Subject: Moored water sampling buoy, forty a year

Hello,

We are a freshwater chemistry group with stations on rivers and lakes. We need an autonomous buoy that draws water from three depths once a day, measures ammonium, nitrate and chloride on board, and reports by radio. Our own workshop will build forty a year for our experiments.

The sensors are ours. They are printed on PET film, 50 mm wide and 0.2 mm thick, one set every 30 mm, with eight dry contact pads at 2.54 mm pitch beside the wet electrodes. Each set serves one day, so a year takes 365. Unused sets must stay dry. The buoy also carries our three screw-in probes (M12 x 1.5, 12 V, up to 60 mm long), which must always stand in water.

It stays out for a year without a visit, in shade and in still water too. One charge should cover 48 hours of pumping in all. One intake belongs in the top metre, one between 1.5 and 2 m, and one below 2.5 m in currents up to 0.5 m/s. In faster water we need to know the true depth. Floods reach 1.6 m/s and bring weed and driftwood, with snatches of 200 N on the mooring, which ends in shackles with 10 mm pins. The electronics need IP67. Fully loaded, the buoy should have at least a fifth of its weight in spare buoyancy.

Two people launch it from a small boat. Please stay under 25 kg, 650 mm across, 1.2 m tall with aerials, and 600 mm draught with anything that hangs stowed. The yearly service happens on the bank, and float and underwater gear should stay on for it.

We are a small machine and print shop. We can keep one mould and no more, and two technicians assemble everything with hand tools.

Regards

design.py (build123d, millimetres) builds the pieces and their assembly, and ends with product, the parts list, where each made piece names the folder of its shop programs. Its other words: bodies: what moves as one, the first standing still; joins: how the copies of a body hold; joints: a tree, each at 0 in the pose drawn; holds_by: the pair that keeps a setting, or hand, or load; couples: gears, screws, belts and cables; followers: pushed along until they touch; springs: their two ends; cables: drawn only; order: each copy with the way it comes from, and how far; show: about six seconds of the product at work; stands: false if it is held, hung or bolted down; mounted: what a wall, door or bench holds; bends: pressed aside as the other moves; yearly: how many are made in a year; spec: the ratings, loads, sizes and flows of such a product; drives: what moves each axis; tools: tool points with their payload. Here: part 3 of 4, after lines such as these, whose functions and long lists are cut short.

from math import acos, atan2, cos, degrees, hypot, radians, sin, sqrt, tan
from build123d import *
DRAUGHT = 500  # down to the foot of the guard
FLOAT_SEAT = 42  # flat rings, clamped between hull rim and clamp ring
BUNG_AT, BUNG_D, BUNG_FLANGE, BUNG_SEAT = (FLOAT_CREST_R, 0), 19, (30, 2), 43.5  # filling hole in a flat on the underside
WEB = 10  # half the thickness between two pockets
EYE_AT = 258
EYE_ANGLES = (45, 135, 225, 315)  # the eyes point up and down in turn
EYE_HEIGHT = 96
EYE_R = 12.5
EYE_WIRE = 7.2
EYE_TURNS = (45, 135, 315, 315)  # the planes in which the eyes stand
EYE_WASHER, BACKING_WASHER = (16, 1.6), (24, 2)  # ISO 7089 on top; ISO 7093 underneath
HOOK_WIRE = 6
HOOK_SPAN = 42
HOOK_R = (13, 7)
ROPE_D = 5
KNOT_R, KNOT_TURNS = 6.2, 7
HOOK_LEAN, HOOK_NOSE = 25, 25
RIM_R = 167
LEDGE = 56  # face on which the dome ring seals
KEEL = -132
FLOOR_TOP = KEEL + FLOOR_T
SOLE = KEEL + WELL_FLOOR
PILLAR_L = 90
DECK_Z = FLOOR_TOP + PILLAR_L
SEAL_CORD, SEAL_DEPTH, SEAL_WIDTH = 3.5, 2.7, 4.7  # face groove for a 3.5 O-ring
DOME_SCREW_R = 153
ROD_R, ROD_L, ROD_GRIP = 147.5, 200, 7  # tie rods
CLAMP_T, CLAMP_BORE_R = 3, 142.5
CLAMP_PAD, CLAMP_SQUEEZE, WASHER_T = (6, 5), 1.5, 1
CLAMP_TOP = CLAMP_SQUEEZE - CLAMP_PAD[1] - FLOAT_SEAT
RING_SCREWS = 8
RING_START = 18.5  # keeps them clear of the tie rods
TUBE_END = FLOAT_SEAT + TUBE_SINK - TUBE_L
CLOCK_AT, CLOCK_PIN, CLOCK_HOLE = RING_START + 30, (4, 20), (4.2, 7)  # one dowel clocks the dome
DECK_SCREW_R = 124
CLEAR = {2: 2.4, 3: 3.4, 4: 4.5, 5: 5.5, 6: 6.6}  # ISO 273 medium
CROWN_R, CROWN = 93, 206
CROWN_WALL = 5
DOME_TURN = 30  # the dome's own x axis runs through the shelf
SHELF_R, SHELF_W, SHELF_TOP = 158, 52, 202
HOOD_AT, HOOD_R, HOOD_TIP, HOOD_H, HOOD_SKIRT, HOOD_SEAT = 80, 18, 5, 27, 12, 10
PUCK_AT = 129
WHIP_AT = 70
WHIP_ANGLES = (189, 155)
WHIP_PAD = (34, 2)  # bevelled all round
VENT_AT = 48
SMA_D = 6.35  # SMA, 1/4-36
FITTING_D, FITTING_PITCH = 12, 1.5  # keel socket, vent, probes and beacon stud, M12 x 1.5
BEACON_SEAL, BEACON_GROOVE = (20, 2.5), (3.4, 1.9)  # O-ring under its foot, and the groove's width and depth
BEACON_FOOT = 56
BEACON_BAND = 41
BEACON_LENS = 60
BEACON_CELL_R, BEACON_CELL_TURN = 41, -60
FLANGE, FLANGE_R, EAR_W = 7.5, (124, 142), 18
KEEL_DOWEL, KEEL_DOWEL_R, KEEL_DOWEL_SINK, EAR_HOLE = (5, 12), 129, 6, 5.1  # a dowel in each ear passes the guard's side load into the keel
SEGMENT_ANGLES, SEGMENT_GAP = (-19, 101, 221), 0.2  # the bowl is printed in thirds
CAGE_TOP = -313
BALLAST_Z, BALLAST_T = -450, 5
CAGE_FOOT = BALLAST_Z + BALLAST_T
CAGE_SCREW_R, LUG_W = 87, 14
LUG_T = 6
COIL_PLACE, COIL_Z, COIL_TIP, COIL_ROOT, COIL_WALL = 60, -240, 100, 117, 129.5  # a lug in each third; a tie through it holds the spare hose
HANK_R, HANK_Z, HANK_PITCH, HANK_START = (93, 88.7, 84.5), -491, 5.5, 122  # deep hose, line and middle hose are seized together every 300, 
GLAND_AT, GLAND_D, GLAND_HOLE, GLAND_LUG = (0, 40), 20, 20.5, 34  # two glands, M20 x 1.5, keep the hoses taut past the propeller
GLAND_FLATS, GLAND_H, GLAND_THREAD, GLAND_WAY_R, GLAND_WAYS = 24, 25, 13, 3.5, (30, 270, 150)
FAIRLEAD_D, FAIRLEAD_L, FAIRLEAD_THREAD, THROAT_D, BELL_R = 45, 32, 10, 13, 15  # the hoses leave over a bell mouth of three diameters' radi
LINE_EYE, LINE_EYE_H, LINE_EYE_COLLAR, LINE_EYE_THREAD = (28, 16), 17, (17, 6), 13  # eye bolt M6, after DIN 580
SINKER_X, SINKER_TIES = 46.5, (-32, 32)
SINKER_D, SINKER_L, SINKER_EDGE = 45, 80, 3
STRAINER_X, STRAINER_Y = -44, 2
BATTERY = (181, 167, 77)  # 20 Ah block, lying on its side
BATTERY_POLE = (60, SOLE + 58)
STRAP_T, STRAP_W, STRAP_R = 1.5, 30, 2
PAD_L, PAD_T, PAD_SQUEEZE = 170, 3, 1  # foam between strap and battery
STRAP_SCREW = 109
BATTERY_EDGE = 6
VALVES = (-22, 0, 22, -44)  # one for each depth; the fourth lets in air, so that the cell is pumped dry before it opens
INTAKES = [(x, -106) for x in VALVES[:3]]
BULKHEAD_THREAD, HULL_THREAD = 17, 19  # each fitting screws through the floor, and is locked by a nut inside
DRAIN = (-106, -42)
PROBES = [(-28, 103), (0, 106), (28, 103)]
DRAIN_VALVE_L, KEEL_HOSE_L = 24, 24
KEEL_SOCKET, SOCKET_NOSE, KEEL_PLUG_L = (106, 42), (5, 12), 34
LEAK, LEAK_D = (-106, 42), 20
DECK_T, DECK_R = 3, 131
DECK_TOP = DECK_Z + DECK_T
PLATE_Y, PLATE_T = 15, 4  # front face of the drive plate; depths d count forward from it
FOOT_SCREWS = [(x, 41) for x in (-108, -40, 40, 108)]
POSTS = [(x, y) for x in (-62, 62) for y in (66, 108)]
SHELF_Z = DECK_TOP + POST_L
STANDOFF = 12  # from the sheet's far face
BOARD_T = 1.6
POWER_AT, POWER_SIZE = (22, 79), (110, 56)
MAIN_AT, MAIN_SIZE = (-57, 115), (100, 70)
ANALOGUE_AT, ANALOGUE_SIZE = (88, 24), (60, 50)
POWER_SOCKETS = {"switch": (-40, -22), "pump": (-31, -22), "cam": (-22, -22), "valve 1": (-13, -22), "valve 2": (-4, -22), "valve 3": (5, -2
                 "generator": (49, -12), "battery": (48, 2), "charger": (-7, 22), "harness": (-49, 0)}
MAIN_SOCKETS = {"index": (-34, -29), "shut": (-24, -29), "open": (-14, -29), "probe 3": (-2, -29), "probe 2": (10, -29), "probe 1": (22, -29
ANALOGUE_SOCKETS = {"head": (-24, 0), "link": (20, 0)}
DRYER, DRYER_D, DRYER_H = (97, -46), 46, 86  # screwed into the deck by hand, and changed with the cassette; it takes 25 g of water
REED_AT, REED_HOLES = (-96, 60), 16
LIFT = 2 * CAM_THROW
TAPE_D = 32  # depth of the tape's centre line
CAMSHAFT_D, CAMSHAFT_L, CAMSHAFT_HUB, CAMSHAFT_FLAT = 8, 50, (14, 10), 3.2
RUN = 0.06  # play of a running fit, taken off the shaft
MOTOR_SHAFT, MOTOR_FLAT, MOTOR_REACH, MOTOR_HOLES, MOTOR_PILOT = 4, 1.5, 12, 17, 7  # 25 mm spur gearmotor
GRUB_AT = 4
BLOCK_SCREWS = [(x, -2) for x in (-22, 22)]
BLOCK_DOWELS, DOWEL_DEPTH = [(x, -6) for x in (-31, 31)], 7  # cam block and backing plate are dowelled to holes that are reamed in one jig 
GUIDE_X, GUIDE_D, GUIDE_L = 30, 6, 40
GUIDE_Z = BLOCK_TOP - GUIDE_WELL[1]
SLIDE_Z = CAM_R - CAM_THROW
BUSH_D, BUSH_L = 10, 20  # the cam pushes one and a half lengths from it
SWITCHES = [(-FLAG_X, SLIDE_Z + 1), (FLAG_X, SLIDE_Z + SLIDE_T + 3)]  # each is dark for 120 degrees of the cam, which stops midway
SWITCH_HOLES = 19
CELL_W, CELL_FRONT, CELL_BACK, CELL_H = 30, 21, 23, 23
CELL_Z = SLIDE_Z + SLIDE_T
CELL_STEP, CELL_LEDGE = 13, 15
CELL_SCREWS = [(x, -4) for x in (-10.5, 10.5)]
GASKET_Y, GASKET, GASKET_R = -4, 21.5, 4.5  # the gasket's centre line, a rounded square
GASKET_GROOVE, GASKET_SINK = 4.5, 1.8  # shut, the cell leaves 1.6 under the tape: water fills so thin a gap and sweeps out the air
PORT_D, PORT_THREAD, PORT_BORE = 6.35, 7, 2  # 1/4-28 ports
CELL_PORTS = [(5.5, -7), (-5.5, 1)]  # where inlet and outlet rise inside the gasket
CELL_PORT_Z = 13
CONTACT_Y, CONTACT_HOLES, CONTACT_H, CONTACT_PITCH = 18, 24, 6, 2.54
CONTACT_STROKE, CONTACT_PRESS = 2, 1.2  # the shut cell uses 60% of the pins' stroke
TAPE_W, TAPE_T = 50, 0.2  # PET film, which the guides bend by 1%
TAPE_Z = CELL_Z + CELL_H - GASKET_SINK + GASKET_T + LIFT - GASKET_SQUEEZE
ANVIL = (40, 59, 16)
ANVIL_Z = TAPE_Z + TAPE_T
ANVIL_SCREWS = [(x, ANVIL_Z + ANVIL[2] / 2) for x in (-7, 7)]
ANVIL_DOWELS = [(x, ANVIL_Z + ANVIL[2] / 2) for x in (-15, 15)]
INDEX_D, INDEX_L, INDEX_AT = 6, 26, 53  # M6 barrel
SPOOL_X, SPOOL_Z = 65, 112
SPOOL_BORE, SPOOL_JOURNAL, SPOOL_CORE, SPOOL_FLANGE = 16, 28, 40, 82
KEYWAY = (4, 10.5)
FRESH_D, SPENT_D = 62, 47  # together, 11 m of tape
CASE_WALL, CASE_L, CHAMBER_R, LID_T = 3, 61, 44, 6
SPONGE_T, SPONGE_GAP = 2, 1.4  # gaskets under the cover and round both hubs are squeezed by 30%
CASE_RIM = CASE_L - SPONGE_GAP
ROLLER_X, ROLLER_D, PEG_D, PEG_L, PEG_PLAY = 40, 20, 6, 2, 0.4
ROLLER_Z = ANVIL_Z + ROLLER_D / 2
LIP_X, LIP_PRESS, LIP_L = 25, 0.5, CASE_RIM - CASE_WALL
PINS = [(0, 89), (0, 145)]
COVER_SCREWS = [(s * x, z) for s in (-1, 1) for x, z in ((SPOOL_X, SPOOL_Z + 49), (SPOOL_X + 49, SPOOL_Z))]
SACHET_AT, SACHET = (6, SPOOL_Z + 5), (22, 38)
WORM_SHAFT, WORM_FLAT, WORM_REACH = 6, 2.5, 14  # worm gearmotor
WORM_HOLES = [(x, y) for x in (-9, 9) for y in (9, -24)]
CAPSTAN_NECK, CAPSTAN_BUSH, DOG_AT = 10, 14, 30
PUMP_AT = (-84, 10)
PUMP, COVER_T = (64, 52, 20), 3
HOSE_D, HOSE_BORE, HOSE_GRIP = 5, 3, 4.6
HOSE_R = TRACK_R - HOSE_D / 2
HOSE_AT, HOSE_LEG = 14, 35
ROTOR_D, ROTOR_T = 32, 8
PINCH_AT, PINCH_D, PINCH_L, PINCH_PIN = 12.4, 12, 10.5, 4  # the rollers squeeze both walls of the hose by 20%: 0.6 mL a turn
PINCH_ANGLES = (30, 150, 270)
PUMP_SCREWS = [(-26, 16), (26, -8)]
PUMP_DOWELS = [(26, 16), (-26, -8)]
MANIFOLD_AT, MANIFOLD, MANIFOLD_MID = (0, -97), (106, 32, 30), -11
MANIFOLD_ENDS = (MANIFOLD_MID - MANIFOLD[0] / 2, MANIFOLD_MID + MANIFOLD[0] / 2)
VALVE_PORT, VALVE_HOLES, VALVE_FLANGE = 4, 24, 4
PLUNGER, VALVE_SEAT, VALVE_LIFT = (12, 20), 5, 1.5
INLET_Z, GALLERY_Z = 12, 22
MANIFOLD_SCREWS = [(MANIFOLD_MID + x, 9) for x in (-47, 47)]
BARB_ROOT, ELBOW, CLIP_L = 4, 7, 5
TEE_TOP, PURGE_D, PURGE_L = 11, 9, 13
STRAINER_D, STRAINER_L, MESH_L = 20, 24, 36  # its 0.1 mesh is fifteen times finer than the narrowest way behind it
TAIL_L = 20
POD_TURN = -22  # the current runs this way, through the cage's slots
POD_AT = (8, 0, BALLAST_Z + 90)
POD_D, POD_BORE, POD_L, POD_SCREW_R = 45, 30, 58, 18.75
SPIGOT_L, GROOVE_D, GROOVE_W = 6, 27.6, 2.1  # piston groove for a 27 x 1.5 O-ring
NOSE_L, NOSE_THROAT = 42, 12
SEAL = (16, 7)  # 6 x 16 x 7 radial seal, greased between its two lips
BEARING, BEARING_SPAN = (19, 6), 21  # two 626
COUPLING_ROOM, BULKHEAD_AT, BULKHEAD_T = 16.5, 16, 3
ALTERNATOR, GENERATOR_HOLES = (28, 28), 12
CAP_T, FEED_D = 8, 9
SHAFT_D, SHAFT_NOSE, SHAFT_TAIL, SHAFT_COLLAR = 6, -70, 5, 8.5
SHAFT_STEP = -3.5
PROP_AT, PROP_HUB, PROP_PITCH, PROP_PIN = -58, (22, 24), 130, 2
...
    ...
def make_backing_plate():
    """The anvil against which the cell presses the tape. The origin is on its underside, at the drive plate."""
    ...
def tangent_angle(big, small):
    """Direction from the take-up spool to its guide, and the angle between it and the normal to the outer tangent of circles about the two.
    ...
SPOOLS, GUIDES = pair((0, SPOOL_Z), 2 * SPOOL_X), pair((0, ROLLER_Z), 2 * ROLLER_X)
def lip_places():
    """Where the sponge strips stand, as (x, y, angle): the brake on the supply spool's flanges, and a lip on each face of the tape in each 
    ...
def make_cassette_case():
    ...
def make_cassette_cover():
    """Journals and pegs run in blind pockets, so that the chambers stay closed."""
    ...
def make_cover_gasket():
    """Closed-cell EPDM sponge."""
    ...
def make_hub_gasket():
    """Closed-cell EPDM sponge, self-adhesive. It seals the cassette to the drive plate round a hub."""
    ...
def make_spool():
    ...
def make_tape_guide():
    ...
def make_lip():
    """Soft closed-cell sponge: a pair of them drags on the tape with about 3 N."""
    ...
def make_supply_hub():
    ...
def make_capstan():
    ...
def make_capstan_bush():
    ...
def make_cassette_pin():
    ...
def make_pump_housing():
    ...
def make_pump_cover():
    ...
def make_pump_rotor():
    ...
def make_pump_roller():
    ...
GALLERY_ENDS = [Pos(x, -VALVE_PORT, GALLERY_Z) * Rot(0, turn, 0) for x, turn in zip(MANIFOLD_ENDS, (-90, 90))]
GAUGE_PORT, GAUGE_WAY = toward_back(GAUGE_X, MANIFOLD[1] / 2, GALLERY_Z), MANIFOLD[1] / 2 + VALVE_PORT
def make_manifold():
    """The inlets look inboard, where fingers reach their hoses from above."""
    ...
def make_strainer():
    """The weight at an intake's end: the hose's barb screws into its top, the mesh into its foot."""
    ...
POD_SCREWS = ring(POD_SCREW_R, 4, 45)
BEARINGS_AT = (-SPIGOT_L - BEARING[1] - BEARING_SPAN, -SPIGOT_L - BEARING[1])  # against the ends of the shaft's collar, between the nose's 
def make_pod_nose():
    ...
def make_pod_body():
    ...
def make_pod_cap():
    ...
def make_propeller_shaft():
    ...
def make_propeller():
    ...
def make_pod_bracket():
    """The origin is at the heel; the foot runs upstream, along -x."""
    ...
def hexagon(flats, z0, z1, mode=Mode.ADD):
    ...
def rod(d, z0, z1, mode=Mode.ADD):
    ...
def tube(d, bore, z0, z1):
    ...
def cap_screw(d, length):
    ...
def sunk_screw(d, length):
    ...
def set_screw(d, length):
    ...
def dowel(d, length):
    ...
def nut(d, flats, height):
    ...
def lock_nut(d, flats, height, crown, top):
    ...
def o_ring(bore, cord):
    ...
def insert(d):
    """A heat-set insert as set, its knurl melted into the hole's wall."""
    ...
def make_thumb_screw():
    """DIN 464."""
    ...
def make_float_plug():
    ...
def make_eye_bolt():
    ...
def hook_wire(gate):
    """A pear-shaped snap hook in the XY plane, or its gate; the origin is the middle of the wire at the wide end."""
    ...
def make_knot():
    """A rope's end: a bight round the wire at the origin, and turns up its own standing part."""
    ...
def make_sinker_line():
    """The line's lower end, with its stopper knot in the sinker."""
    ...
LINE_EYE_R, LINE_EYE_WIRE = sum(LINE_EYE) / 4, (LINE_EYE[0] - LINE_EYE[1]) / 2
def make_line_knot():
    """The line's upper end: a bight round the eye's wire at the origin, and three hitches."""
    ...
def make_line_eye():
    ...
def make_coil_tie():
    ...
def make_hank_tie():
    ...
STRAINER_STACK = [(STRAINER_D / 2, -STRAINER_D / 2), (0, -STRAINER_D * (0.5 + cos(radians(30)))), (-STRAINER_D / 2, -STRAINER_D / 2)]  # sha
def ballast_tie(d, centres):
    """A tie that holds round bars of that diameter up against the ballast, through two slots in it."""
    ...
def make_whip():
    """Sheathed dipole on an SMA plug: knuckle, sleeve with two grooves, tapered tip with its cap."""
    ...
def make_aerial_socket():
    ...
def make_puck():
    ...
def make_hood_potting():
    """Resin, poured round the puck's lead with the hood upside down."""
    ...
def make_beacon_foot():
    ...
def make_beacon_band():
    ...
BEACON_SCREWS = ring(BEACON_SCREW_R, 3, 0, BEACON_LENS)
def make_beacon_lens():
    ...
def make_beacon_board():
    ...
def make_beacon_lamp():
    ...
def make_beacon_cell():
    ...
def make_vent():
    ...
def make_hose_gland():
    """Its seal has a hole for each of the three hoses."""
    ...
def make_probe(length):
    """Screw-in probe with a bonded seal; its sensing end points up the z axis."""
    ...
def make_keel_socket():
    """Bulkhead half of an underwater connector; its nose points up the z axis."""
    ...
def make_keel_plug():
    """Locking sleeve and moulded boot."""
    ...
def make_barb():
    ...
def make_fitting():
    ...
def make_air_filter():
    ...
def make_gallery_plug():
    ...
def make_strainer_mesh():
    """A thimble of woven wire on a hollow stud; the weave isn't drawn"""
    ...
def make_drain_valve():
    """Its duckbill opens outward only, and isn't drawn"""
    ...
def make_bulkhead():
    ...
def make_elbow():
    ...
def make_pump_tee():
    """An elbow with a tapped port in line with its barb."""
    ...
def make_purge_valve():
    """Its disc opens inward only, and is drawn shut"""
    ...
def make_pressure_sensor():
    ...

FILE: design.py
def make_pump_hose():
    with BuildPart() as part:
        with BuildLine() as path:
            Line((HOSE_R, HOSE_LEG), (HOSE_R, 0))
            ThreePointArc((HOSE_R, 0), (0, -HOSE_R), (-HOSE_R, 0))
            Line((-HOSE_R, 0), (-HOSE_R, HOSE_LEG))
        with BuildSketch(Plane((HOSE_R, HOSE_LEG, 0), z_dir=(0, -1, 0))):
            Circle(HOSE_D / 2)
            Circle(HOSE_BORE / 2, mode=Mode.SUBTRACT)
        sweep(path=path.wire())
    return part.part


def make_valve():
    with BuildPart() as part:
        Box(16, VALVE_HOLES + 7, VALVE_FLANGE, align=UP)
        Box(15, 16, 36, align=UP)
        with GridLocations(0, VALVE_HOLES, 1, 2):
            Hole(CLEAR[3] / 2)
        with GridLocations(0, 2 * VALVE_PORT, 1, 2):
            rod(PORT_BORE, 0, VALVE_SEAT, Mode.SUBTRACT)
        rod(PLUNGER[0] + 0.1, VALVE_SEAT, VALVE_SEAT + PLUNGER[1] + VALVE_LIFT, Mode.SUBTRACT)
    return part.part


def hose(*stations):
    """A length of hose through corner stations, bent to three diameters."""
    with BuildPart() as part:
        with BuildLine() as path:
            FilletPolyline(*stations, radius=3 * HOSE_D)
        with BuildSketch(Plane(path.wire() @ 0, z_dir=path.wire() % 0)):
            Circle(HOSE_D / 2)
            Circle(HOSE_BORE / 2, mode=Mode.SUBTRACT)
        sweep(path=path.wire())
    return part.part


def make_hose_clip():
    """Ear clamp, as closed."""
    with BuildPart() as part:
        rod(HOSE_D + 1, 0, CLIP_L)
        Box(HOSE_D / 2 + 2.5, 3, CLIP_L, align=(Align.MIN, Align.CENTER, Align.MIN))
        rod(HOSE_D, 0, CLIP_L, Mode.SUBTRACT)
    return part.part


def grommet(length, width, sheet=DECK_T):
    """Lines a hole or slot."""
    with BuildPart() as part:
        for grow, z, height, mode in ((3, -1, 1, Mode.ADD), (0, 0, sheet, Mode.ADD), (3, sheet, 1, Mode.ADD), (-3, -1, sheet + 2, Mode.SUBTRACT)):
            extrude(Pos(0, 0, z) * ways([(0, 0, length + grow, width + grow)]), amount=height, mode=mode)
    return part.part


def make_deck_edging():
    with BuildPart() as part:
        add(Pos(*NOTCH[:2]) * grommet(*NOTCH[2:]))
        Cylinder(DECK_R, 4 * DECK_T, mode=Mode.INTERSECT)
    return part.part


def make_feedthrough():
    r, nose = FEED_D / 2 + 0.5, FEED_D / 2 - 1  # its wall is squeezed by 14% between cap and cable
    return turned([(1.5, -SPIGOT_L), (r, -SPIGOT_L), (r, CAP_T), (nose, CAP_T), (nose, CAP_T + BRACKET_T + 1), (1.5, CAP_T + BRACKET_T + 1)])


def d_shaft(d, flat, reach):
    """A gearmotor's output: its flat looks along +y."""
    with BuildPart() as part:
        rod(d, -6, reach)
        with Locations((0, flat, reach)):
            Box(d, d, reach - 4, align=(Align.CENTER, Align.MIN, Align.MAX), mode=Mode.SUBTRACT)
    return part.part


def round_gearmotor(d, gearbox, motor, screw, spacing):
    with BuildPart() as part:
        rod(d, -gearbox, 0)
        rod(d - 0.6, -gearbox - motor, -gearbox)
        rod(MOTOR_PILOT, 0, 2.5)
        rod(MOTOR_SHAFT + RUN, -6, 3, Mode.SUBTRACT)
        with Locations(*pair((0, 0), spacing)):
            Hole(screw / 2, 6)
    return part.part


def make_alternator():
    with BuildPart() as part:
        rod(ALTERNATOR[0], -ALTERNATOR[1], 0)
        rod(MOTOR_PILOT, 0, 2.5)
        rod(MOTOR_SHAFT + RUN, -6, 3, Mode.SUBTRACT)
        with Locations(*pair((0, 0), GENERATOR_HOLES)):
            Hole(2 / 2, 6)
    return part.part


def make_worm_gearmotor():
    with BuildPart() as part:
        with Locations((0, 15, 0)):
            Box(32, 46, 21.5, align=(Align.CENTER, Align.MAX, Align.MAX))
        with Locations(toward_front(0, -31, -12.5)):
            Cylinder(12.2, 31, align=UP)
        rod(WORM_SHAFT + RUN, -6, 0, Mode.SUBTRACT)
        with Locations(*WORM_HOLES):
            Hole(3 / 2, 6)
    return part.part


def make_coupling():
    with BuildPart() as part:
        rod(11, 0, 16)
        with BuildSketch():
            Circle(MOTOR_SHAFT / 2)
            with Locations((0, MOTOR_FLAT)):
                Rectangle(MOTOR_SHAFT, MOTOR_SHAFT, align=(Align.CENTER, Align.MIN), mode=Mode.SUBTRACT)
        extrude(amount=14, mode=Mode.SUBTRACT)
        rod(MOTOR_SHAFT, 14, 16, Mode.SUBTRACT)
    return part.part


def make_guide_pin():
    """ISO 7379 shoulder screw; the origin is at its shoulder."""
    with BuildPart() as part:
        rod(5, -9.5, 0)
        rod(GUIDE_D - RUN, 0, GUIDE_L)
        rod(10, GUIDE_L, GUIDE_L + 4.5)
        hexagon(3, GUIDE_L + 2, GUIDE_L + 4.5, Mode.SUBTRACT)
    return part.part


def make_end_switch():
    with BuildPart() as part:
        Box(24.5, 6.3, 3, align=UP)
        with GridLocations(7.5, 0, 2, 1):
            Box(4.4, 6.3, 10.8, align=UP)
        with Locations(*pair((0, 0), SWITCH_HOLES)):
            Hole(3.3 / 2)
    return part.part


def make_contact_block():
    with BuildPart() as part:
        Box(CONTACT_HOLES + 5, 8, CONTACT_H, align=UP)
        with Locations((0, 0, 1)):
            Box(8 * CONTACT_PITCH, 2, 2 + CONTACT_STROKE, align=UP, mode=Mode.SUBTRACT)
        with Locations((0, 0, CONTACT_H)):
            with GridLocations(CONTACT_PITCH, 0, 8, 1):
                Hole(0.55, 3)
        with Locations(*pair((0, 0), CONTACT_HOLES)):
            Hole(CLEAR[2] / 2)
    return part.part


def make_contact_pins():
    tip = TAPE_Z - LIFT + CONTACT_PRESS - CELL_Z - CELL_LEDGE
    with BuildPart() as part:
        with Locations((0, 0, 1 + CONTACT_STROKE)):
            Box(8 * CONTACT_PITCH - 0.2, 1.8, 2, align=UP)
        with GridLocations(CONTACT_PITCH, 0, 8, 1):
            rod(1, 2 + CONTACT_STROKE, tip)
    return part.part


def make_tape():
    """The free run of tape: one turn on each roll, and the span under both guides."""
    def loop(grow):
        with BuildSketch() as sketch:
            guide_r, corners_ = ROLLER_D / 2 + grow, []
            for side, d in ((1, SPENT_D), (-1, FRESH_D)):
                along, spread = tangent_angle(d / 2, ROLLER_D / 2)
                normal = polar(1, along + spread)
                points = [(ROLLER_X, ROLLER_Z - guide_r), (ROLLER_X, ROLLER_Z), (ROLLER_X + guide_r * normal[0], ROLLER_Z + guide_r * normal[1]), (SPOOL_X + (d / 2 + grow) * normal[0], SPOOL_Z + (d / 2 + grow) * normal[1]), (SPOOL_X, SPOOL_Z)]
                corners_ += [(side * x, y) for x, y in points[::side]]
                with Locations((side * SPOOL_X, SPOOL_Z)):
                    Circle(d / 2 + grow)
                with Locations((side * ROLLER_X, ROLLER_Z)):
                    Circle(guide_r)
            Polygon(*corners_, align=None)
        return sketch.sketch

    with BuildPart() as part:
        with BuildSketch():
            add(loop(TAPE_T))
            add(loop(0), mode=Mode.SUBTRACT)
            for side, d in ((1, SPENT_D), (-1, FRESH_D)):
                with Locations((side * SPOOL_X, SPOOL_Z)):
                    Circle(d / 2 + TAPE_T)
                    Circle(d / 2, mode=Mode.SUBTRACT)
        extrude(amount=TAPE_W / 2, both=True)
    return part.part


def make_battery():
    with BuildPart() as part:
        Box(*BATTERY, align=UP)
        fillet(part.edges().filter_by(Axis.Z), BATTERY_EDGE)
        with Locations(*[toward_back(x, BATTERY[1] / 2, BATTERY_POLE[1] - SOLE) for x in (-BATTERY_POLE[0], BATTERY_POLE[0])]):
            Cylinder(6, 4, align=UP)
    return part.part


def make_pillar():
    with BuildPart() as part:
        hexagon(7, 0, PILLAR_L)
        rod(4, -6, 0)
        rod(4, PILLAR_L - 10, PILLAR_L, Mode.SUBTRACT)
    return part.part


def make_leak_sensor():
    return turned([(0, 0), (LEAK_D / 2, 0), (LEAK_D / 2, 12), (3, 14), (3, 18), (0, 18)])


def make_hull_dryer():
    return turned([(0, -7), (2, -7), (2, 0), (DRYER_D / 2, 0), (DRYER_D / 2, DRYER_H - 2), (DRYER_D / 2 - 2, DRYER_H), (0, DRYER_H)])


def make_reed_switch():
    with BuildPart() as part:
        Box(REED_HOLES + 12, 9, 3, align=UP)
        with Locations((0, 7.5, 0)):
            Box(REED_HOLES + 12, 6, 6.4, align=UP)
        with Locations(*pair((0, 0), REED_HOLES)):
            Hole(CLEAR[3] / 2)
    return part.part


def make_sachet():
    with BuildPart() as part:
        Box(SACHET[0] - 1, SACHET[1] - 1, CASE_L - CASE_WALL - 0.2, align=UP)
        fillet(part.edges(), 5)
    return part.part


# ---------------------------------------------------------------- places

AFLOAT = Pos(0, 0, DRAUGHT)
ON_DOME = AFLOAT * Rot(0, 0, DOME_TURN)
TAPE_Y = PLATE_Y - TAPE_D
ON_HEAD = AFLOAT * Pos(0, TAPE_Y, 0)
IN_CURRENT = AFLOAT * Rot(0, 0, POD_TURN)
ON_POD = IN_CURRENT * Pos(POD_AT) * Rot(0, 90, 0)
ON_SINKER = IN_CURRENT * toward_front(SINKER_X, SINKER_L / 2, BALLAST_Z - SINKER_D / 2)
ON_HITCH = IN_CURRENT * Pos(0, 0, BALLAST_Z - LINE_EYE_H - LINE_EYE_R) * Rot(-120, 0, 0)
STRAINERS = [IN_CURRENT * toward_back(STRAINER_X + x, STRAINER_Y - STRAINER_L / 2, BALLAST_Z + z) for x, z in STRAINER_STACK]
ON_CLAMP = AFLOAT * Pos(0, 0, CLAMP_TOP - CLAMP_T)
EYES = [AFLOAT * Pos(polar(EYE_AT, a)) * Rot(0, 0, turn) * Rot(180 * (k % 2), 0, 0) for k, (a, turn) in enumerate(zip(EYE_ANGLES, EYE_TURNS))]
HOOK_SEAT = EYE_R - (EYE_WIRE + HOOK_WIRE) / 2
HOOKS = [EYES[k] * Pos(0, 0, EYE_HEIGHT) * Rot(0, lean, 0) * Pos(0, 0, HOOK_SEAT) * Rot(0, 0, 90) * Rot(90, 0, 0) for k, lean in ((0, -HOOK_LEAN), (2, 180 - HOOK_LEAN))]
KNOTS = [HOOKS[0] * toward_back(0, sum(HOOK_R) + HOOK_SPAN + KNOT_R - (ROPE_D + HOOK_WIRE) / 2, 0), *[EYES[k] * Pos(0, 0, EYE_HEIGHT) * Rot(0, lean, 0) * Pos(0, 0, EYE_R) for k, lean in ((1, 130), (2, 0))]]
TOP_FACES, UNDER_FACES = ([AFLOAT * side(*polar(EYE_AT, a, z)) for a in EYE_ANGLES] for side, z in ((Pos, WEB), (below, -WEB)))
POWER_Z = SHELF_Z + STANDOFF
BOARD_PLACES = {"power": AFLOAT * Pos(*POWER_AT, POWER_Z),
                "main": AFLOAT * toward_back(MAIN_AT[0], PLATE_Y + STANDOFF, MAIN_AT[1]) * Rot(0, 0, 180),
                "analogue": AFLOAT * toward_front(ANALOGUE_AT[0], PLATE_Y + PLATE_T - STANDOFF, ANALOGUE_AT[1])}
BOARD_HOLES = [BOARD_PLACES[name] * Pos(x, y) for name, size in (("power", POWER_SIZE), ("main", MAIN_SIZE), ("analogue", ANALOGUE_SIZE)) for x, y in corners(size)]
HOSE_Y = -76  # the cell's hoses cross over in front of the head
CELL_MOUTHS = [(x, TAPE_Y - CELL_FRONT - BARB_ROOT, CELL_Z + CELL_PORT_Z) for x, _ in CELL_PORTS]
PUMP_MOUTHS = [(PUMP_AT[0] + x, PLATE_Y - HOSE_AT - ELBOW / 2, PUMP_AT[1] + HOSE_LEG + ELBOW / 2) for x in (HOSE_R, -HOSE_R)]
GALLERY_MOUTH = (MANIFOLD_ENDS[1] + BARB_ROOT, MANIFOLD_AT[1] - VALVE_PORT, DECK_TOP + GALLERY_Z)
INLET_MOUTH = (0, MANIFOLD_AT[1] + MANIFOLD[1] / 2 + BARB_ROOT, DECK_TOP + INLET_Z)
RISER_TURN, RISER_RUN = INLET_MOUTH[1] + 28, SOLE + BATTERY[2] + 3.5  # a riser runs over the battery and up through the hand hole
GAP = 0.5  # between a turning part and the drive plate


def at(x, y, z):
    return AFLOAT * Pos(x, y, z)


def under(x, y, z):
    return AFLOAT * below(x, y, z)


def front(x, z, d=0):
    """On the drive plate, d before its front face, looking forward."""
    return AFLOAT * toward_front(x, PLATE_Y - d, z)


def back(x, z):
    return AFLOAT * toward_back(x, PLATE_Y + PLATE_T, z)


def on_flat(flat, length):
    """A set screw that comes along y down on a shaft's flat."""
    return toward_back(0, flat + length, 0)


if __name__ == "__main__":
    eye_bolt, sleeve, hook, knot = make_eye_bolt(), make_float_sleeve(), hook_wire(gate=False), make_knot()
    eye_washer, backing_washer = (tube(d, 8.4, 0, t) for d, t in (EYE_WASHER, BACKING_WASHER))
    washer_t = (EYE_WASHER[1], BACKING_WASHER[1])
    nut_5, nut_8, thin_nut_8, thin_nut_12, washer_5 = nut(5, 8, 4.7), nut(8, 13, 6.8), nut(8, 13, 4), nut(FITTING_D, 18, 6), tube(10, 5.3, 0, WASHER_T)
    tie_rod, pillar, segment = turned([(0, -ROD_L), (2.5, -ROD_L), (2.5, 0), (0, 0)]), make_pillar(), make_guard_segment()
    lock_nut_5, lock_nut_8, aerial_nut, hose_clip = lock_nut(5, 8, 4.7, 7, 6.2), lock_nut(8, 13, 6.8, 11.5, 9.2), nut(SMA_D, 8, 1.6), make_hose_clip()
    insert_4, insert_5, screw_tube, thumb_screw, beacon_screw = insert(4), insert(5), make_screw_tube(), make_thumb_screw(), cap_screw(2, 4)
    clinch_4 = turned([(2, -0.9), (2.7, -0.9), (2.7, 0), (3.95, 0), (3.95, 2), (2, 2)])
    tapping_screw = turned([(0, -13), (0.3, -13), (1.45, -10.7), (1.45, 0), (2.75, 0), (2.75, 1.4), (1.8, 2.4), (0, 2.4)])
    m2x6, m2x12, m3x6, m3x10, m3x20, m3x50 = (cap_screw(*size) for size in ((2, 6), (2, 12), (3, 6), (3, 10), (3, 20), (3, 50)))
    m4x10, m4x12, m4x30, m4x35, m5x8, m5x12, m5x110 = (cap_screw(*size) for size in ((4, 10), (4, 12), (4, 30), (4, 35), (5, 8), (5, 12), (5, 110)))
    sunk_3x8, sunk_3x16, sunk_4x12, sunk_5x12, sunk_5x16 = (sunk_screw(*size) for size in ((3, 8), (3, 16), (4, 12), (5, 12), (5, 16)))
    whip, aerial_socket, bulkhead, barb, fitting, valve = make_whip(), make_aerial_socket(), make_bulkhead(), make_barb(), make_fitting(), make_valve()
    post, standoff, spool, guide, lip, cassette_pin = make_post(), tube(4.2, 3, 0, STANDOFF), make_spool(), make_tape_guide(), make_lip(), make_cassette_pin()
    guide_pin, spring, end_switch, hub_gasket, edging = make_guide_pin(), make_head_spring(), make_end_switch(), make_hub_gasket(), make_deck_edging()
    mesh, coil_tie, keel_hose, outer_ring, inner_ring = make_strainer_mesh(), make_coil_tie(), tube(HOSE_D, HOSE_BORE, 0, KEEL_HOSE_L), tube(BEARING[0], 10.8, 0, BEARING[1]), tube(10.2, SHAFT_D, 0, BEARING[1])
    roller, roller_pin, dowel_3x10, motor_shaft = make_pump_roller(), dowel(PINCH_PIN, 18), dowel(3, 10), d_shaft(MOTOR_SHAFT, MOTOR_FLAT, MOTOR_REACH)
    rim_bush, rod_spacer, keel_dowel, hank_tie, sinker_tie = make_rim_bush(), make_rod_spacer(), dowel(*KEEL_DOWEL), make_hank_tie(), ballast_tie(SINKER_D, [(0, -SINKER_D / 2)])
    strainer, hose_gland, hose_tail, pod_ring = make_strainer(), make_hose_gland(), tube(HOSE_D, HOSE_BORE, 0, TAIL_L), o_ring(27, 1.5)
    plunger, hose_z = turned([(0, 0), (PLUNGER[0] / 2, 0), (PLUNGER[0] / 2, PLUNGER[1]), (0, PLUNGER[1])]), CELL_Z + CELL_PORT_Z
    riser_hose = hose((*INTAKES[1], KEEL + BULKHEAD_THREAD), (*INTAKES[1], RISER_RUN), (0, RISER_TURN, RISER_RUN), (0, RISER_TURN, INLET_MOUTH[2]), INLET_MOUTH)
    supply_hose = hose(GALLERY_MOUTH, (75, *GALLERY_MOUTH[1:]), (75, HOSE_Y, hose_z), (CELL_MOUTHS[0][0], HOSE_Y, hose_z), CELL_MOUTHS[0])
    suction_hose = hose(CELL_MOUTHS[1], (CELL_MOUTHS[1][0], HOSE_Y, hose_z), (PUMP_MOUTHS[0][0], HOSE_Y, hose_z), (PUMP_MOUTHS[0][0], -30, PUMP_MOUTHS[0][2]), PUMP_MOUTHS[0])
    drain_hose = hose(PUMP_MOUTHS[1], (PUMP_MOUTHS[1][0], DRAIN[1], PUMP_MOUTHS[1][2]), (*DRAIN, -10), (*DRAIN, KEEL + BULKHEAD_THREAD))
    beacon = ON_DOME * Pos(0, 0, CROWN)
    lens = beacon * Pos(0, 0, BEACON_FOOT + BEACON_BAND)
    pump = front(*PUMP_AT)
    capstan = front(SPOOL_X, SPOOL_Z, GAP / 2)
    cell = ON_HEAD * Pos(0, 0, CELL_Z)
    manifold = at(*MANIFOLD_AT, DECK_TOP)
    generator = ON_POD * below(0, 0, BULKHEAD_AT + BULKHEAD_T) * Rot(0, 0, 180)
    assembly = Compound(children=[
        AFLOAT * make_hull_tube(),  # Hull tube-1
        AFLOAT * make_hull_floor(),  # Hull floor-1
        AFLOAT * make_hull_rim(),  # Hull rim-1
        AFLOAT * make_float(),  # Float-1
        AFLOAT * make_float_filling(),  # Float filling-1
        under(*BUNG_AT, -BUNG_SEAT) * make_float_plug(),  # Float plug-1
        *[eye * sleeve for eye in EYES],  # Float sleeve
        *[eye * eye_bolt for eye in EYES],  # Eye bolt
        *[place * eye_washer for place in TOP_FACES],  # Eye washer
        *[place * backing_washer for place in UNDER_FACES],  # Backing washer
        *[eye * Pos(0, 0, WEB + washer_t[k % 2]) * nut_8 for k, eye in enumerate(EYES)],  # Eye nut
        *[eye * below(0, 0, -WEB - washer_t[1 - k % 2]) * lock_nut_8 for k, eye in enumerate(EYES)],  # Lock nut
        *[place * hook for place in HOOKS],  # Snap hook
        *[place * hook_wire(gate=True) for place in HOOKS],  # Hook gate
        *[place * knot for place in KNOTS],  # Rope knot
        ON_DOME * make_dome(),  # Dome-1
        AFLOAT * make_dome_ring(),  # Dome ring-1
        AFLOAT * make_ring_potting(),  # Ring potting-1
        at(*polar(DOME_SCREW_R, CLOCK_AT, FLOAT_SEAT)) * dowel(*CLOCK_PIN),  # Dome dowel-1
        at(0, 0, LEDGE - SEAL_DEPTH + SEAL_CORD / 2) * o_ring(285, SEAL_CORD),  # Dome seal-1
        *[under(*p) * insert_5 for p in ring(DOME_SCREW_R, RING_SCREWS, RING_START, LEDGE)],  # Dome insert
        *[at(*p) * rim_bush for p in ring(DOME_SCREW_R, RING_SCREWS, RING_START, FLOAT_SEAT)],  # Rim bush
        *[at(*p) * screw_tube for p in ring(DOME_SCREW_R, RING_SCREWS, RING_START, TUBE_END)],  # Screw tube
        *[under(*p) * m5x110 for p in ring(DOME_SCREW_R, RING_SCREWS, RING_START, TUBE_END)],  # Dome screw
        *[ON_DOME * Pos(polar(WHIP_AT, a, CROWN - CROWN_WALL)) * aerial_socket for a in WHIP_ANGLES],  # Aerial socket
        *[ON_DOME * Pos(polar(WHIP_AT, a, CROWN)) * aerial_nut for a in WHIP_ANGLES],  # Aerial nut
        *[ON_DOME * Pos(polar(WHIP_AT, a, CROWN + WHIP_PAD[1])) * whip for a in WHIP_ANGLES],  # Whip
        ON_DOME * Pos(PUCK_AT, 0, SHELF_TOP) * make_puck(),  # Satellite puck-1
        ON_DOME * Pos(HOOD_AT, 0, CROWN) * make_lead_hood(),  # Lead hood-1
        ON_DOME * Pos(HOOD_AT, 0, CROWN) * make_hood_potting(),  # Hood potting-1
        ON_DOME * Pos(VENT_AT, 0, CROWN) * make_vent(),  # Vent-1
        *[ON_DOME * below(x, 0, CROWN - CROWN_WALL) * thin_nut_12 for x in (0, VENT_AT)],  # Crown nut
        beacon * Pos(0, 0, BEACON_SEAL[1] / 2 - BEACON_GROOVE[1]) * o_ring(*BEACON_SEAL),  # Beacon seal-1
        beacon * make_beacon_foot(),  # Beacon foot-1
        beacon * Pos(0, 0, BEACON_FOOT) * make_beacon_band(),  # Beacon body-1
        lens * make_beacon_board(),  # Beacon board-1
        lens * Pos(0, 0, 5) * make_beacon_lamp(),  # Beacon lamp-1
        lens * make_beacon_lens(),  # Beacon lens-1
        lens * Pos(0, 0, BEACON_LENS - 2) * Rot(0, 0, BEACON_CELL_TURN) * make_beacon_cell(),  # Beacon solar top-1
        *[lens * Pos(p) * beacon_screw for p in BEACON_SCREWS],  # Beacon screw
        *[under(*polar(ROD_R, a, FLOAT_SEAT)) * insert_5 for a in ROD_ANGLES],  # Rod insert
        *[at(*polar(ROD_R, a, FLOAT_SEAT + ROD_GRIP)) * tie_rod for a in ROD_ANGLES],  # Tie rod
        *[under(*polar(ROD_R, a, FLOAT_SEAT)) * washer_5 for a in ROD_ANGLES],  # Spacer washer
        *[at(*polar(ROD_R, a, CLAMP_TOP)) * rod_spacer for a in ROD_ANGLES],  # Rod spacer
        ON_CLAMP * make_clamp_ring(),  # Clamp ring-1
        at(0, 0, CLAMP_TOP) * tube(2 * RIM_R, 2 * (RIM_R - CLAMP_PAD[0]), 0, CLAMP_PAD[1]),  # Clamp pad-1
        *[under(*polar(ROD_R, a, CLAMP_TOP - CLAMP_T)) * lock_nut_5 for a in ROD_ANGLES],  # Clamp nut
        *[under(*polar(KEEL_DOWEL_R, a, KEEL + KEEL_DOWEL_SINK)) * keel_dowel for a in ROD_ANGLES],  # Keel dowel
        *[at(x, 0, FLOOR_TOP) * insert_5 for x in (-STRAP_SCREW, STRAP_SCREW)],  # Strap insert
        *[at(*p) * insert_4 for p in ring(DECK_SCREW_R, 4, 0, FLOOR_TOP)],  # Pillar insert
        *[at(*p) * pillar for p in ring(DECK_SCREW_R, 4, 0, FLOOR_TOP)],  # Deck pillar
        *[under(x, y, KEEL) * bulkhead for x, y in INTAKES],  # Hose bulkhead
        under(*DRAIN, KEEL) * make_drain_valve(),  # Drain valve-1
        *[under(x, y, KEEL - BARB_ROOT) * keel_hose for x, y in INTAKES],  # Keel hose
        *[under(x, y, KEEL - BARB_ROOT - 1) * hose_clip for x, y in INTAKES],  # Keel clip
        under(*PROBES[0], KEEL) * make_probe(45),  # Temperature probe-1
        under(*PROBES[1], KEEL) * make_probe(60),  # Oxygen probe-1
        under(*PROBES[2], KEEL) * make_probe(55),  # Conductivity probe-1
        under(*KEEL_SOCKET, KEEL) * make_keel_socket(),  # Keel socket-1
        under(*KEEL_SOCKET, KEEL - SOCKET_NOSE[0]) * make_keel_plug(),  # Keel plug-1
        *[at(x, y, FLOOR_TOP) * thin_nut_8 for x, y in (*INTAKES, DRAIN)],  # Bulkhead nut
        *[at(x, y, FLOOR_TOP) * thin_nut_12 for x, y in (*PROBES, KEEL_SOCKET)],  # Floor nut
        at(*LEAK, SOLE) * make_leak_sensor(),  # Leak sensor-1
        at(*DRYER, DECK_TOP) * make_hull_dryer(),  # Hull dryer-1
        at(0, 0, SOLE) * make_battery(),  # Battery-1
        at(0, 0, SOLE + BATTERY[2]) * Box(PAD_L, STRAP_W, PAD_T, align=UP),  # Strap pad-1
        at(0, 0, FLOOR_TOP) * make_battery_strap(),  # Battery strap-1
        *[at(x, 0, FLOOR_TOP + STRAP_T) * m5x8 for x in (-STRAP_SCREW, STRAP_SCREW)],  # Strap screw
        at(0, 0, DECK_Z) * make_deck(),  # Deck-1
        *[under(x, y, DECK_Z) * clinch_4 for x, y in DECK_NUTS],  # Deck nut
        *[at(*p) * m4x10 for p in ring(DECK_SCREW_R, 4, 0, DECK_TOP)],  # Deck screw
        front(0, 0) * make_drive_plate(),  # Drive plate-1
        *[at(x, y, DECK_TOP + PLATE_T) * m4x10 for x, y in FOOT_SCREWS],  # Foot screw
        *[at(x, y, DECK_TOP) * post for x, y in POSTS],  # Post
        *[under(x, y, DECK_Z) * m4x10 for x, y in POSTS],  # Lower post screw
        at(0, 0, SHELF_Z) * make_board_deck(),  # Board deck-1
        *[at(x, y, SHELF_Z + DECK_T) * m4x10 for x, y in POSTS],  # Upper post screw
        *[place * Pos(0, 0, -STANDOFF) * standoff for place in BOARD_HOLES],  # Standoff
        BOARD_PLACES["power"] * make_power_board(),  # Power board-1
        BOARD_PLACES["main"] * make_main_board(),  # Main board-1
        BOARD_PLACES["analogue"] * make_analogue_board(),  # Analogue board-1
        *[place * Pos(0, 0, BOARD_T) * m3x6 for place in BOARD_HOLES],  # Board screw
        at(*REED_AT, SHELF_Z + DECK_T) * make_reed_switch(),  # Magnetic switch-1
        *[at(x, y, SHELF_Z + DECK_T + 3) * m3x6 for x, y in pair(REED_AT, REED_HOLES)],  # Magnetic switch screw
        *[front(x, z) * sunk_3x8 for x, z in PLATE_MOTOR_SCREWS],  # Motor screw
        front(0, 0, -PLATE_T) * round_gearmotor(25, 25, 31, 3, MOTOR_HOLES),  # Cam motor-1
        front(0, 0, -PLATE_T) * motor_shaft,  # Cam motor shaft-1
        at(0, PLATE_Y, 0) * make_cam_block(),  # Cam block-1
        *[back(x, z) * m4x12 for x, z in BLOCK_SCREWS],  # Cam block screw
        *[front(x, z, -PLATE_T) * dowel_3x10 for x, z in (*BLOCK_DOWELS, *ANVIL_DOWELS)],  # Head dowel
        front(0, 0, GAP) * make_camshaft(),  # Camshaft-1
        front(0, 0, GAP + GRUB_AT) * on_flat(MOTOR_FLAT, 5) * set_screw(3, 5),  # Camshaft set screw-1
        front(0, 0, TAPE_D) * make_cam(),  # Cam-1

        front(0, 0, TAPE_D) * Rot(0, 0, 180) * on_flat(CAMSHAFT_FLAT, 10) * set_screw(4, 10),  # Cam set screw-1
        *[ON_HEAD * Pos(x, 0, GUIDE_Z) * guide_pin for x in (-GUIDE_X, GUIDE_X)],  # Guide pin
        *[ON_HEAD * Pos(x, 0, CELL_Z) * spring for x in (-GUIDE_X, GUIDE_X)],  # Head spring
        ON_HEAD * Pos(0, 0, SLIDE_Z) * make_head_slide(),  # Head slide-1
        ON_HEAD * Pos(-GUIDE_X, 0, CELL_Z - BUSH_L) * tube(BUSH_D, GUIDE_D, 0, BUSH_L),  # Slide bush-1
        cell * make_flow_cell(),  # Flow cell-1
        *[ON_HEAD * below(x, y, SLIDE_Z) * sunk_3x16 for x, y in CELL_SCREWS],  # Flow cell screw
        cell * Pos(0, GASKET_Y, CELL_H - GASKET_SINK) * make_cell_gasket(),  # Cell gasket-1
        *[cell * toward_front(x, -CELL_FRONT, CELL_PORT_Z) * fitting for x, _ in CELL_PORTS],  # Cell fitting
        cell * Pos(0, CONTACT_Y, CELL_LEDGE) * make_contact_block(),  # Contact block-1
        cell * Pos(0, CONTACT_Y, CELL_LEDGE) * make_contact_pins(),  # Contact pins-1
        *[cell * Pos(x, y, CELL_LEDGE + CONTACT_H) * m2x12 for x, y in pair((0, CONTACT_Y), CONTACT_HOLES)],  # Contact screw
        *[front(x, z) * end_switch for x, z in SWITCHES],  # End switch
        *[front(x, z, 3) * cap_screw(3, 8) for x, z in PLATE_TAPPED],  # End switch screw
        at(0, PLATE_Y, ANVIL_Z) * make_backing_plate(),  # Backing plate-1
        *[back(x, z) * m4x12 for x, z in ANVIL_SCREWS],  # Backing plate screw
        at(0, PLATE_Y - INDEX_AT, ANVIL_Z + 1) * dowel(INDEX_D, INDEX_L),  # Index sensor-1
        at(0, PLATE_Y - INDEX_AT, ANVIL_Z + ANVIL[2]) * nut(INDEX_D, 10, 3.2),  # Index sensor nut-1
        front(SPOOL_X, SPOOL_Z, -PLATE_T) * make_worm_gearmotor(),  # Take-up motor-1
        front(SPOOL_X, SPOOL_Z, -PLATE_T) * d_shaft(WORM_SHAFT, WORM_FLAT, WORM_REACH),  # Take-up motor shaft-1
        front(SPOOL_X, SPOOL_Z, -PLATE_T) * make_capstan_bush(),  # Capstan bush-1
        capstan * make_capstan(),  # Capstan-1
        capstan * Pos(0, 0, GRUB_AT + 1) * on_flat(WORM_FLAT, 5) * set_screw(4, 5),  # Capstan set screw-1
        capstan * Pos(KEYWAY[1] - GAP - 16, 0, DOG_AT) * Rot(0, 90, 0) * dowel(3, 16),  # Drive dog-1
        front(-SPOOL_X, SPOOL_Z) * make_supply_hub(),  # Supply hub-1
        back(-SPOOL_X, SPOOL_Z) * sunk_5x16,  # Supply hub screw-1
        *[front(x, z) * cassette_pin for x, z in PINS],  # Cassette pin
        *[back(x, z) * sunk_4x12 for x, z in PINS],  # Cassette pin screw
        front(0, 0) * make_cassette_case(),  # Cassette case-1
        *[front(x, SPOOL_Z, TAPE_D) * spool for x in (-SPOOL_X, SPOOL_X)],  # Spool
        front(-SPOOL_X, SPOOL_Z, TAPE_D) * tube(FRESH_D, SPOOL_CORE, -TAPE_W / 2, TAPE_W / 2),  # Fresh roll-1
        front(SPOOL_X, SPOOL_Z, TAPE_D) * tube(SPENT_D, SPOOL_CORE, -TAPE_W / 2, TAPE_W / 2),  # Spent roll-1
        front(0, 0, TAPE_D) * make_tape(),  # Sensor tape-1
        *[front(x, ROLLER_Z, TAPE_D) * guide for x in (-ROLLER_X, ROLLER_X)],  # Tape guide
        *[front(x, z, CASE_WALL + LIP_L / 2) * Rot(0, 0, angle + 90) * Rot(90, 0, 0) * lip for x, z, angle in lip_places()],  # Lip
        front(*SACHET_AT, CASE_WALL) * make_sachet(),  # Cassette dryer-1
        *[front(x, z, SPONGE_GAP - SPONGE_T) * hub_gasket for x, z in SPOOLS],  # Hub gasket
        front(0, 0, CASE_RIM) * make_cover_gasket(),  # Cover gasket-1
        front(0, 0, CASE_L) * make_cassette_cover(),  # Cassette cover-1
        *[front(x, z, CASE_L + LID_T) * tapping_screw for x, z in COVER_SCREWS],  # Cassette screw
        *[front(x, z, CASE_L + LID_T) * thumb_screw for x, z in PINS],  # Thumb screw
        front(*PUMP_AT, -PLATE_T) * round_gearmotor(25, 21, 31, 3, MOTOR_HOLES),  # Pump motor-1
        front(*PUMP_AT, -PLATE_T) * motor_shaft,  # Pump motor shaft-1
        *[back(x, z) * clinch_4 for x, z in shifted(PUMP_SCREWS, PUMP_AT)],  # Pump nut
        *[pump * Pos(x, y, -PLATE_T) * dowel_3x10 for x, y in PUMP_DOWELS],  # Pump dowel
        pump * Pos(0, 0, GAP) * make_pump_rotor(),  # Pump rotor-1
        pump * Pos(0, 0, GAP + GRUB_AT) * on_flat(MOTOR_FLAT, 12) * set_screw(3, 12),  # Rotor set screw-1
        *[pump * Pos(polar(PINCH_AT, a, 2 * GAP)) * roller_pin for a in PINCH_ANGLES],  # Roller pin
        *[pump * Pos(polar(PINCH_AT, a, ROTOR_T + 2 * GAP)) * roller for a in PINCH_ANGLES],  # Pump roller
        pump * make_pump_housing(),  # Pump housing-1
        pump * Pos(0, 0, HOSE_AT) * make_pump_hose(),  # Pump hose-1
        pump * Pos(HOSE_R, HOSE_LEG + ELBOW / 2, HOSE_AT) * make_elbow(),  # Pump elbow-1
        pump * Pos(-HOSE_R, HOSE_LEG + ELBOW / 2, HOSE_AT) * make_pump_tee(),  # Pump tee-1
        pump * toward_back(-HOSE_R, HOSE_LEG + ELBOW / 2 + TEE_TOP, HOSE_AT) * make_purge_valve(),  # Purge valve-1
        *[pump * toward_back(x, HOSE_LEG - CLIP_L - 1, HOSE_AT) * hose_clip for x in (HOSE_R, -HOSE_R)],  # Pump clip
        pump * Pos(0, 0, PUMP[2]) * make_pump_cover(),  # Pump cover-1
        *[pump * Pos(x, y, PUMP[2] + COVER_T) * m4x30 for x, y in PUMP_SCREWS],  # Pump screw
        manifold * make_manifold(),  # Manifold-1
        *[manifold * Pos(x, y, MANIFOLD[2]) * m4x35 for x, y in MANIFOLD_SCREWS],  # Manifold screw
        *[manifold * toward_back(x, MANIFOLD[1] / 2, INLET_Z) * fitting for x, _ in INTAKES],  # Inlet fitting
        manifold * toward_back(VALVES[3], MANIFOLD[1] / 2, INLET_Z) * make_air_filter(),  # Air filter-1
        manifold * GAUGE_PORT * make_pressure_sensor(),  # Pressure sensor-1
        manifold * GALLERY_ENDS[0] * make_gallery_plug(),  # Gallery plug-1
        manifold * GALLERY_ENDS[1] * fitting,  # Outlet fitting-1
        *[manifold * Pos(x, 0, MANIFOLD[2]) * valve for x in VALVES],  # Valve
        *[manifold * Pos(x, 0, MANIFOLD[2] + VALVE_SEAT) * plunger for x in VALVES],  # Valve plunger
        *[manifold * Pos(x, side * VALVE_HOLES / 2, MANIFOLD[2] + VALVE_FLANGE) * m3x10 for x in VALVES for side in (-1, 1)],  # Valve screw
        *[at(x, 0, 0) * riser_hose for x, _ in INTAKES],  # Riser hose
        AFLOAT * supply_hose,  # Supply hose-1
        AFLOAT * suction_hose,  # Suction hose-1
        AFLOAT * drain_hose,  # Drain hose-1
        *[at(x, y, KEEL + BULKHEAD_THREAD + 1) * hose_clip for x, y in (*INTAKES, DRAIN)],  # Bulkhead clip
        *[at(0, 0, DECK_Z) * Rot(0, 0, a) * edging for a in NOTCH_ANGLES],  # Deck edging
        front(*VALVE_WAY[:2], -PLATE_T) * grommet(*VALVE_WAY[2:], PLATE_T),  # Plate grommet-1
        front(*INDEX_WAY[:2], -PLATE_T) * grommet(*INDEX_WAY[2:], PLATE_T),  # Small grommet-1
        *[at(*polar(ROD_R, a, KEEL)) * Rot(0, 0, a + 30) * nut_5 for a in ROD_ANGLES],  # Stop nut
        *[AFLOAT * Rot(0, 0, a) * segment for a in SEGMENT_ANGLES],  # Guard segment
        *[under(*polar(ROD_R, a, KEEL - FLANGE)) * washer_5 for a in ROD_ANGLES],  # Guard washer
        *[under(*polar(ROD_R, a, KEEL - FLANGE - WASHER_T)) * lock_nut_5 for a in ROD_ANGLES],  # Guard nut
        AFLOAT * make_guard_cage(),  # Guard cage-1
        *[under(*polar(CAGE_SCREW_R, a, CAGE_TOP)) * insert_5 for a in CAGE_ANGLES],  # Cage insert
        *[under(*polar(CAGE_SCREW_R, a, CAGE_TOP - LUG_T)) * m5x12 for a in CAGE_ANGLES],  # Cage screw
        at(0, 0, BALLAST_Z) * make_ballast(),  # Ballast-1
        *[under(*polar(CAGE_SCREW_R, a, CAGE_FOOT)) * insert_5 for a in BALLAST_ANGLES],  # Ballast insert
        *[under(*polar(CAGE_SCREW_R, a, BALLAST_Z)) * sunk_5x12 for a in BALLAST_ANGLES],  # Ballast screw
        AFLOAT * make_guard_base(),  # Guard base-1
        *[under(*polar(CAGE_SCREW_R, a, BALLAST_Z - LUG_T)) * washer_5 for a in BASE_ANGLES],  # Base washer
        *[under(*polar(CAGE_SCREW_R, a, BALLAST_Z - LUG_T - WASHER_T)) * m5x12 for a in BASE_ANGLES],  # Base screw
        *[IN_CURRENT * Pos(*GLAND_AT, z) * hose_gland for z in (CAGE_TOP, CAGE_FOOT)],  # Hose gland
        IN_CURRENT * below(*GLAND_AT, CAGE_TOP - LUG_T) * nut(GLAND_D, GLAND_FLATS + 2, 6),  # Gland nut-1
        IN_CURRENT * Pos(*GLAND_AT, BALLAST_Z) * make_fairlead(),  # Fairlead-1
        IN_CURRENT * below(0, 0, BALLAST_Z) * make_line_eye(),  # Line eye-1
        at(0, 0, CAGE_FOOT) * lock_nut(6, 10, 5.2, 8.8, 7),  # Line eye nut-1
        ON_HITCH * make_line_knot(),  # Line knot-1
        *[place * strainer for place in STRAINERS],  # Strainer
        *[place * below(0, 0) * mesh for place in STRAINERS],  # Strainer mesh
        *[place * Pos(0, 0, STRAINER_L) * barb for place in STRAINERS],  # Strainer barb
        *[place * Pos(0, 0, STRAINER_L + BARB_ROOT) * hose_tail for place in STRAINERS],  # Intake hose
        *[place * Pos(0, 0, STRAINER_L + BARB_ROOT + 1) * hose_clip for place in STRAINERS],  # Strainer clip
        IN_CURRENT * Pos(STRAINER_X, STRAINER_Y, BALLAST_Z) * ballast_tie(STRAINER_D, STRAINER_STACK),  # Strainer tie-1
        ON_SINKER * make_sinker(),  # Sinker-1
        ON_SINKER * make_sinker_line(),  # Sinker line-1
        *[IN_CURRENT * Pos(SINKER_X, y, BALLAST_Z) * sinker_tie for y in SINKER_TIES],  # Sinker tie
        *[AFLOAT * Rot(0, 0, a) * hank_tie for a in BASE_ANGLES],  # Hank tie
        *[AFLOAT * Rot(0, 0, a + COIL_PLACE) * coil_tie for a in SEGMENT_ANGLES],  # Coil tie
        IN_CURRENT * Pos(BRACKET_X + BRACKET_T, 0, CAGE_FOOT) * make_pod_bracket(),  # Pod bracket-1
        *[IN_CURRENT * Pos(r, 0, CAGE_FOOT + BRACKET_T) * m5x8 for r in BRACKET_SCREWS],  # Bracket screw
        ON_POD * make_pod_nose(),  # Pod nose-1
        ON_POD * make_pod_body(),  # Pod body-1
        ON_POD * Pos(0, 0, POD_L) * make_pod_cap(),  # Pod cap-1
        *[ON_POD * Pos(0, 0, z - SPIGOT_L / 2) * pod_ring for z in (0, POD_L)],  # Pod seal
        *[ON_POD * below(x, y, -NOSE_L) * m3x50 for x, y, _ in POD_SCREWS],  # Nose screw
        *[ON_POD * Pos(x, y, POD_L + CAP_T + BRACKET_T) * m3x20 for x, y, _ in POD_SCREWS],  # Cap screw
        ON_POD * Pos(0, 0, POD_L) * make_feedthrough(),  # Feedthrough-1
        ON_POD * Pos(0, 0, -NOSE_L) * turned([(SEAL[0] / 2, 0), (SEAL[0] / 2, SEAL[1]), (SEAL[0] / 2 - 1.5, SEAL[1]), (4.5, SEAL[1]), (4.5, 6), (2.85, 5.5), (2.85, 4.8), (4.5, 3.5), (2.85, 1.5), (2.85, 0.8), (4.5, 0)]),  # Shaft seal-1
        *[ON_POD * Pos(0, 0, z) * outer_ring for z in BEARINGS_AT],  # Bearing outer ring
        *[ON_POD * Pos(0, 0, z) * inner_ring for z in BEARINGS_AT],  # Bearing inner ring
        ON_POD * make_propeller_shaft(),  # Propeller shaft-1
        ON_POD * Pos(0, 0, SHAFT_STEP + GAP) * make_coupling(),  # Coupling-1
        generator * make_alternator(),  # Generator-1
        generator * motor_shaft,  # Generator shaft-1
        *[ON_POD * below(x, y, BULKHEAD_AT) * m2x6 for x, y in pair((0, 0), GENERATOR_HOLES)],  # Generator screw
        ON_POD * Pos(0, 0, PROP_AT) * make_propeller(),  # Propeller-1
        ON_POD * Pos(-10, 0, PROP_AT) * Rot(0, 90, 0) * dowel(PROP_PIN, 20),  # Propeller pin-1
    ])


# ---------------------------------------------------------------- product


def copies(name, count, first=1):
    return [f"{name}-{k}" for k in range(first, first + count)]


def made(name, material, finish=None, **more):
    return {name: {"folder": name.lower().replace(" ", "_"), "material": material, "finish": finish or material, **more}}


def stainless(size, *names):
    return {name: {"bought": size, "material": "stainless steel 316", "finish": "stainless steel"} for name in names}


def unit(name, sold_as, finish, material, grams, **more):
    return {name: {"bought": sold_as, "finish": finish, "material": material, "grams": grams, **more}}


def units(names, *words, **more):
    return {key: value for name in names for key, value in unit(name, *words, **more).items()}


def thread(male, d, pitch, z0, z1, x=0, y=0):
    return {"male": male, "d": d, "pitch": pitch, "from": [x, y, z0], "to": [x, y, z1]}


def point(place, x=0, y=0, z=0):
    return [round(v, 2) for v in (place * Pos(x, y, z)).position]


def along(place, x, y, z):
    return [round(v, 3) for v in (place * Pos(x, y, z)).position - place.position]


def put(what, way=None, travel=30, **more):
    return {"put": [what] if isinstance(what, str) else what, **({"from": way, "travel": travel} if way else {}), **more}


def group(name, *steps):
    return {"group": name, "steps": list(steps)}


def each(names, other, how):
    return [[name, partner, how] for name, partner in zip(names, [other] * len(names) if isinstance(other, str) else other)]


def lead(d, finish, *stations, start="frame", bend=None):
    """A cable or hose through corner stations, measured from the float's middle plane, with each corner rounded."""
    spots = [Vector(p) + Vector(0, 0, DRAUGHT) for p in stations]
    runs = [b - a for a, b in zip(spots, spots[1:])]
    cuts = [0, *[(bend or 4.5 * d) * tan(radians(a.get_angle(b)) / 2) for a, b in zip(runs, runs[1:])], 0]
    room = [min(1, run.length / (a + b)) if a + b else 1 for run, a, b in zip(runs, cuts, cuts[1:])]
    marks = [(spots[0], runs[0])]
    for k in range(1, len(spots) - 1):
        cut = cuts[k] * min(room[k - 1], room[k])
        marks += [(spots[k] - runs[k - 1].normalized() * cut, runs[k - 1]), (spots[k] + runs[k].normalized() * cut, runs[k])]
    marks.append((spots[-1], runs[-1]))
    marks = [m for m, after in zip(marks, marks[1:]) if (after[0] - m[0]).length > 1] + marks[-1:]
    return {"d": d, "finish": finish, "through": [[start if k == 0 else "frame", [round(v, 2) for v in p], [round(v, 3) for v in way.normalized()]] for k, (p, way) in enumerate(marks)]}


def level(place, x=0, y=0, z=0):
    """A point on a placed piece, measured from the float's middle plane."""
    return tuple((place * Pos(x, y, z)).position - Vector(0, 0, DRAUGHT))


def socket(board, name, out=3):
    sockets = {"power": POWER_SOCKETS, "main": MAIN_SOCKETS, "analogue": ANALOGUE_SOCKETS}[board]
    return level(BOARD_PLACES[board], *sockets[name], BOARD_T + out)


RISER_Y = 37  # leads climb to the power board between drive plate and board deck


def riser(name, z):
    x, y, top = socket("power", name, 19)
    return [(x, RISER_Y, z), (x, RISER_Y, top), (x, y, top), socket("power", name)]


def plug(board, name, out):
    return [socket(board, name, out), socket(board, name)]


def lane(name):
    return socket("main", name)[0]


def stowed(r, z, pitch, start, turns, end):
    """Stations of a coil: from one angle it climbs by its pitch, and ends at the other after so many whole turns."""
    angles = range(45, 360 * turns + (end - start) % 360 + 1, 45)
    bends = [Vector(polar(r / cos(radians(22.5)), start + a, z + pitch * a / 360)) for a in angles]
    return [bends[0], (bends[0] + bends[1]) / 2, *bends[1:-1], (bends[-2] + bends[-1]) / 2, bends[-1]]


def streamed(*stations):
    """Stations that are given with x downstream."""
    return [Vector(p).rotate(Axis.Z, POD_TURN) for p in stations]


def hank(r, z, turns, leave, end=HANK_START):
    """Stations of a coil in the guard's base, as far as the corner at which it leaves for its strainer or sinker."""
    stations = stowed(r, z, HANK_PITCH, HANK_START, turns, end)[:-2]
    return [*stations, (stations[-1] + Vector(leave)) / 2, leave]


def before_strainer(k, y):
    return (STRAINER_X + STRAINER_STACK[k][0], y, BALLAST_Z + STRAINER_STACK[k][1])


def intake(k, r, z, drop):
    """An intake hose from its bulkhead to its strainer: a turn in the bowl as slack to lower the guard by 250, down through glands and fairlead, and along the stations of its stowed drop."""
    x, y = INTAKES[k]
    way = [Vector(GLAND_AT) + Vector(polar(GLAND_WAY_R, GLAND_WAYS[k], down)) for down in (z - 12, CAGE_TOP + GLAND_H, BALLAST_Z - FAIRLEAD_L + BELL_R, Vector(drop[0]).Z)]
    return lead(HOSE_D, HOSE, (x, y, KEEL - BARB_ROOT - KEEL_HOSE_L), (x, y, KEEL - 55), (x - 16, y + 16, KEEL - 66), *stowed(r, z, HOSE_D, 80, 1, 215)[::-1],
                *streamed(*way, *drop), level(STRAINERS[k], z=STRAINER_L + BARB_ROOT + TAIL_L), bend=r)
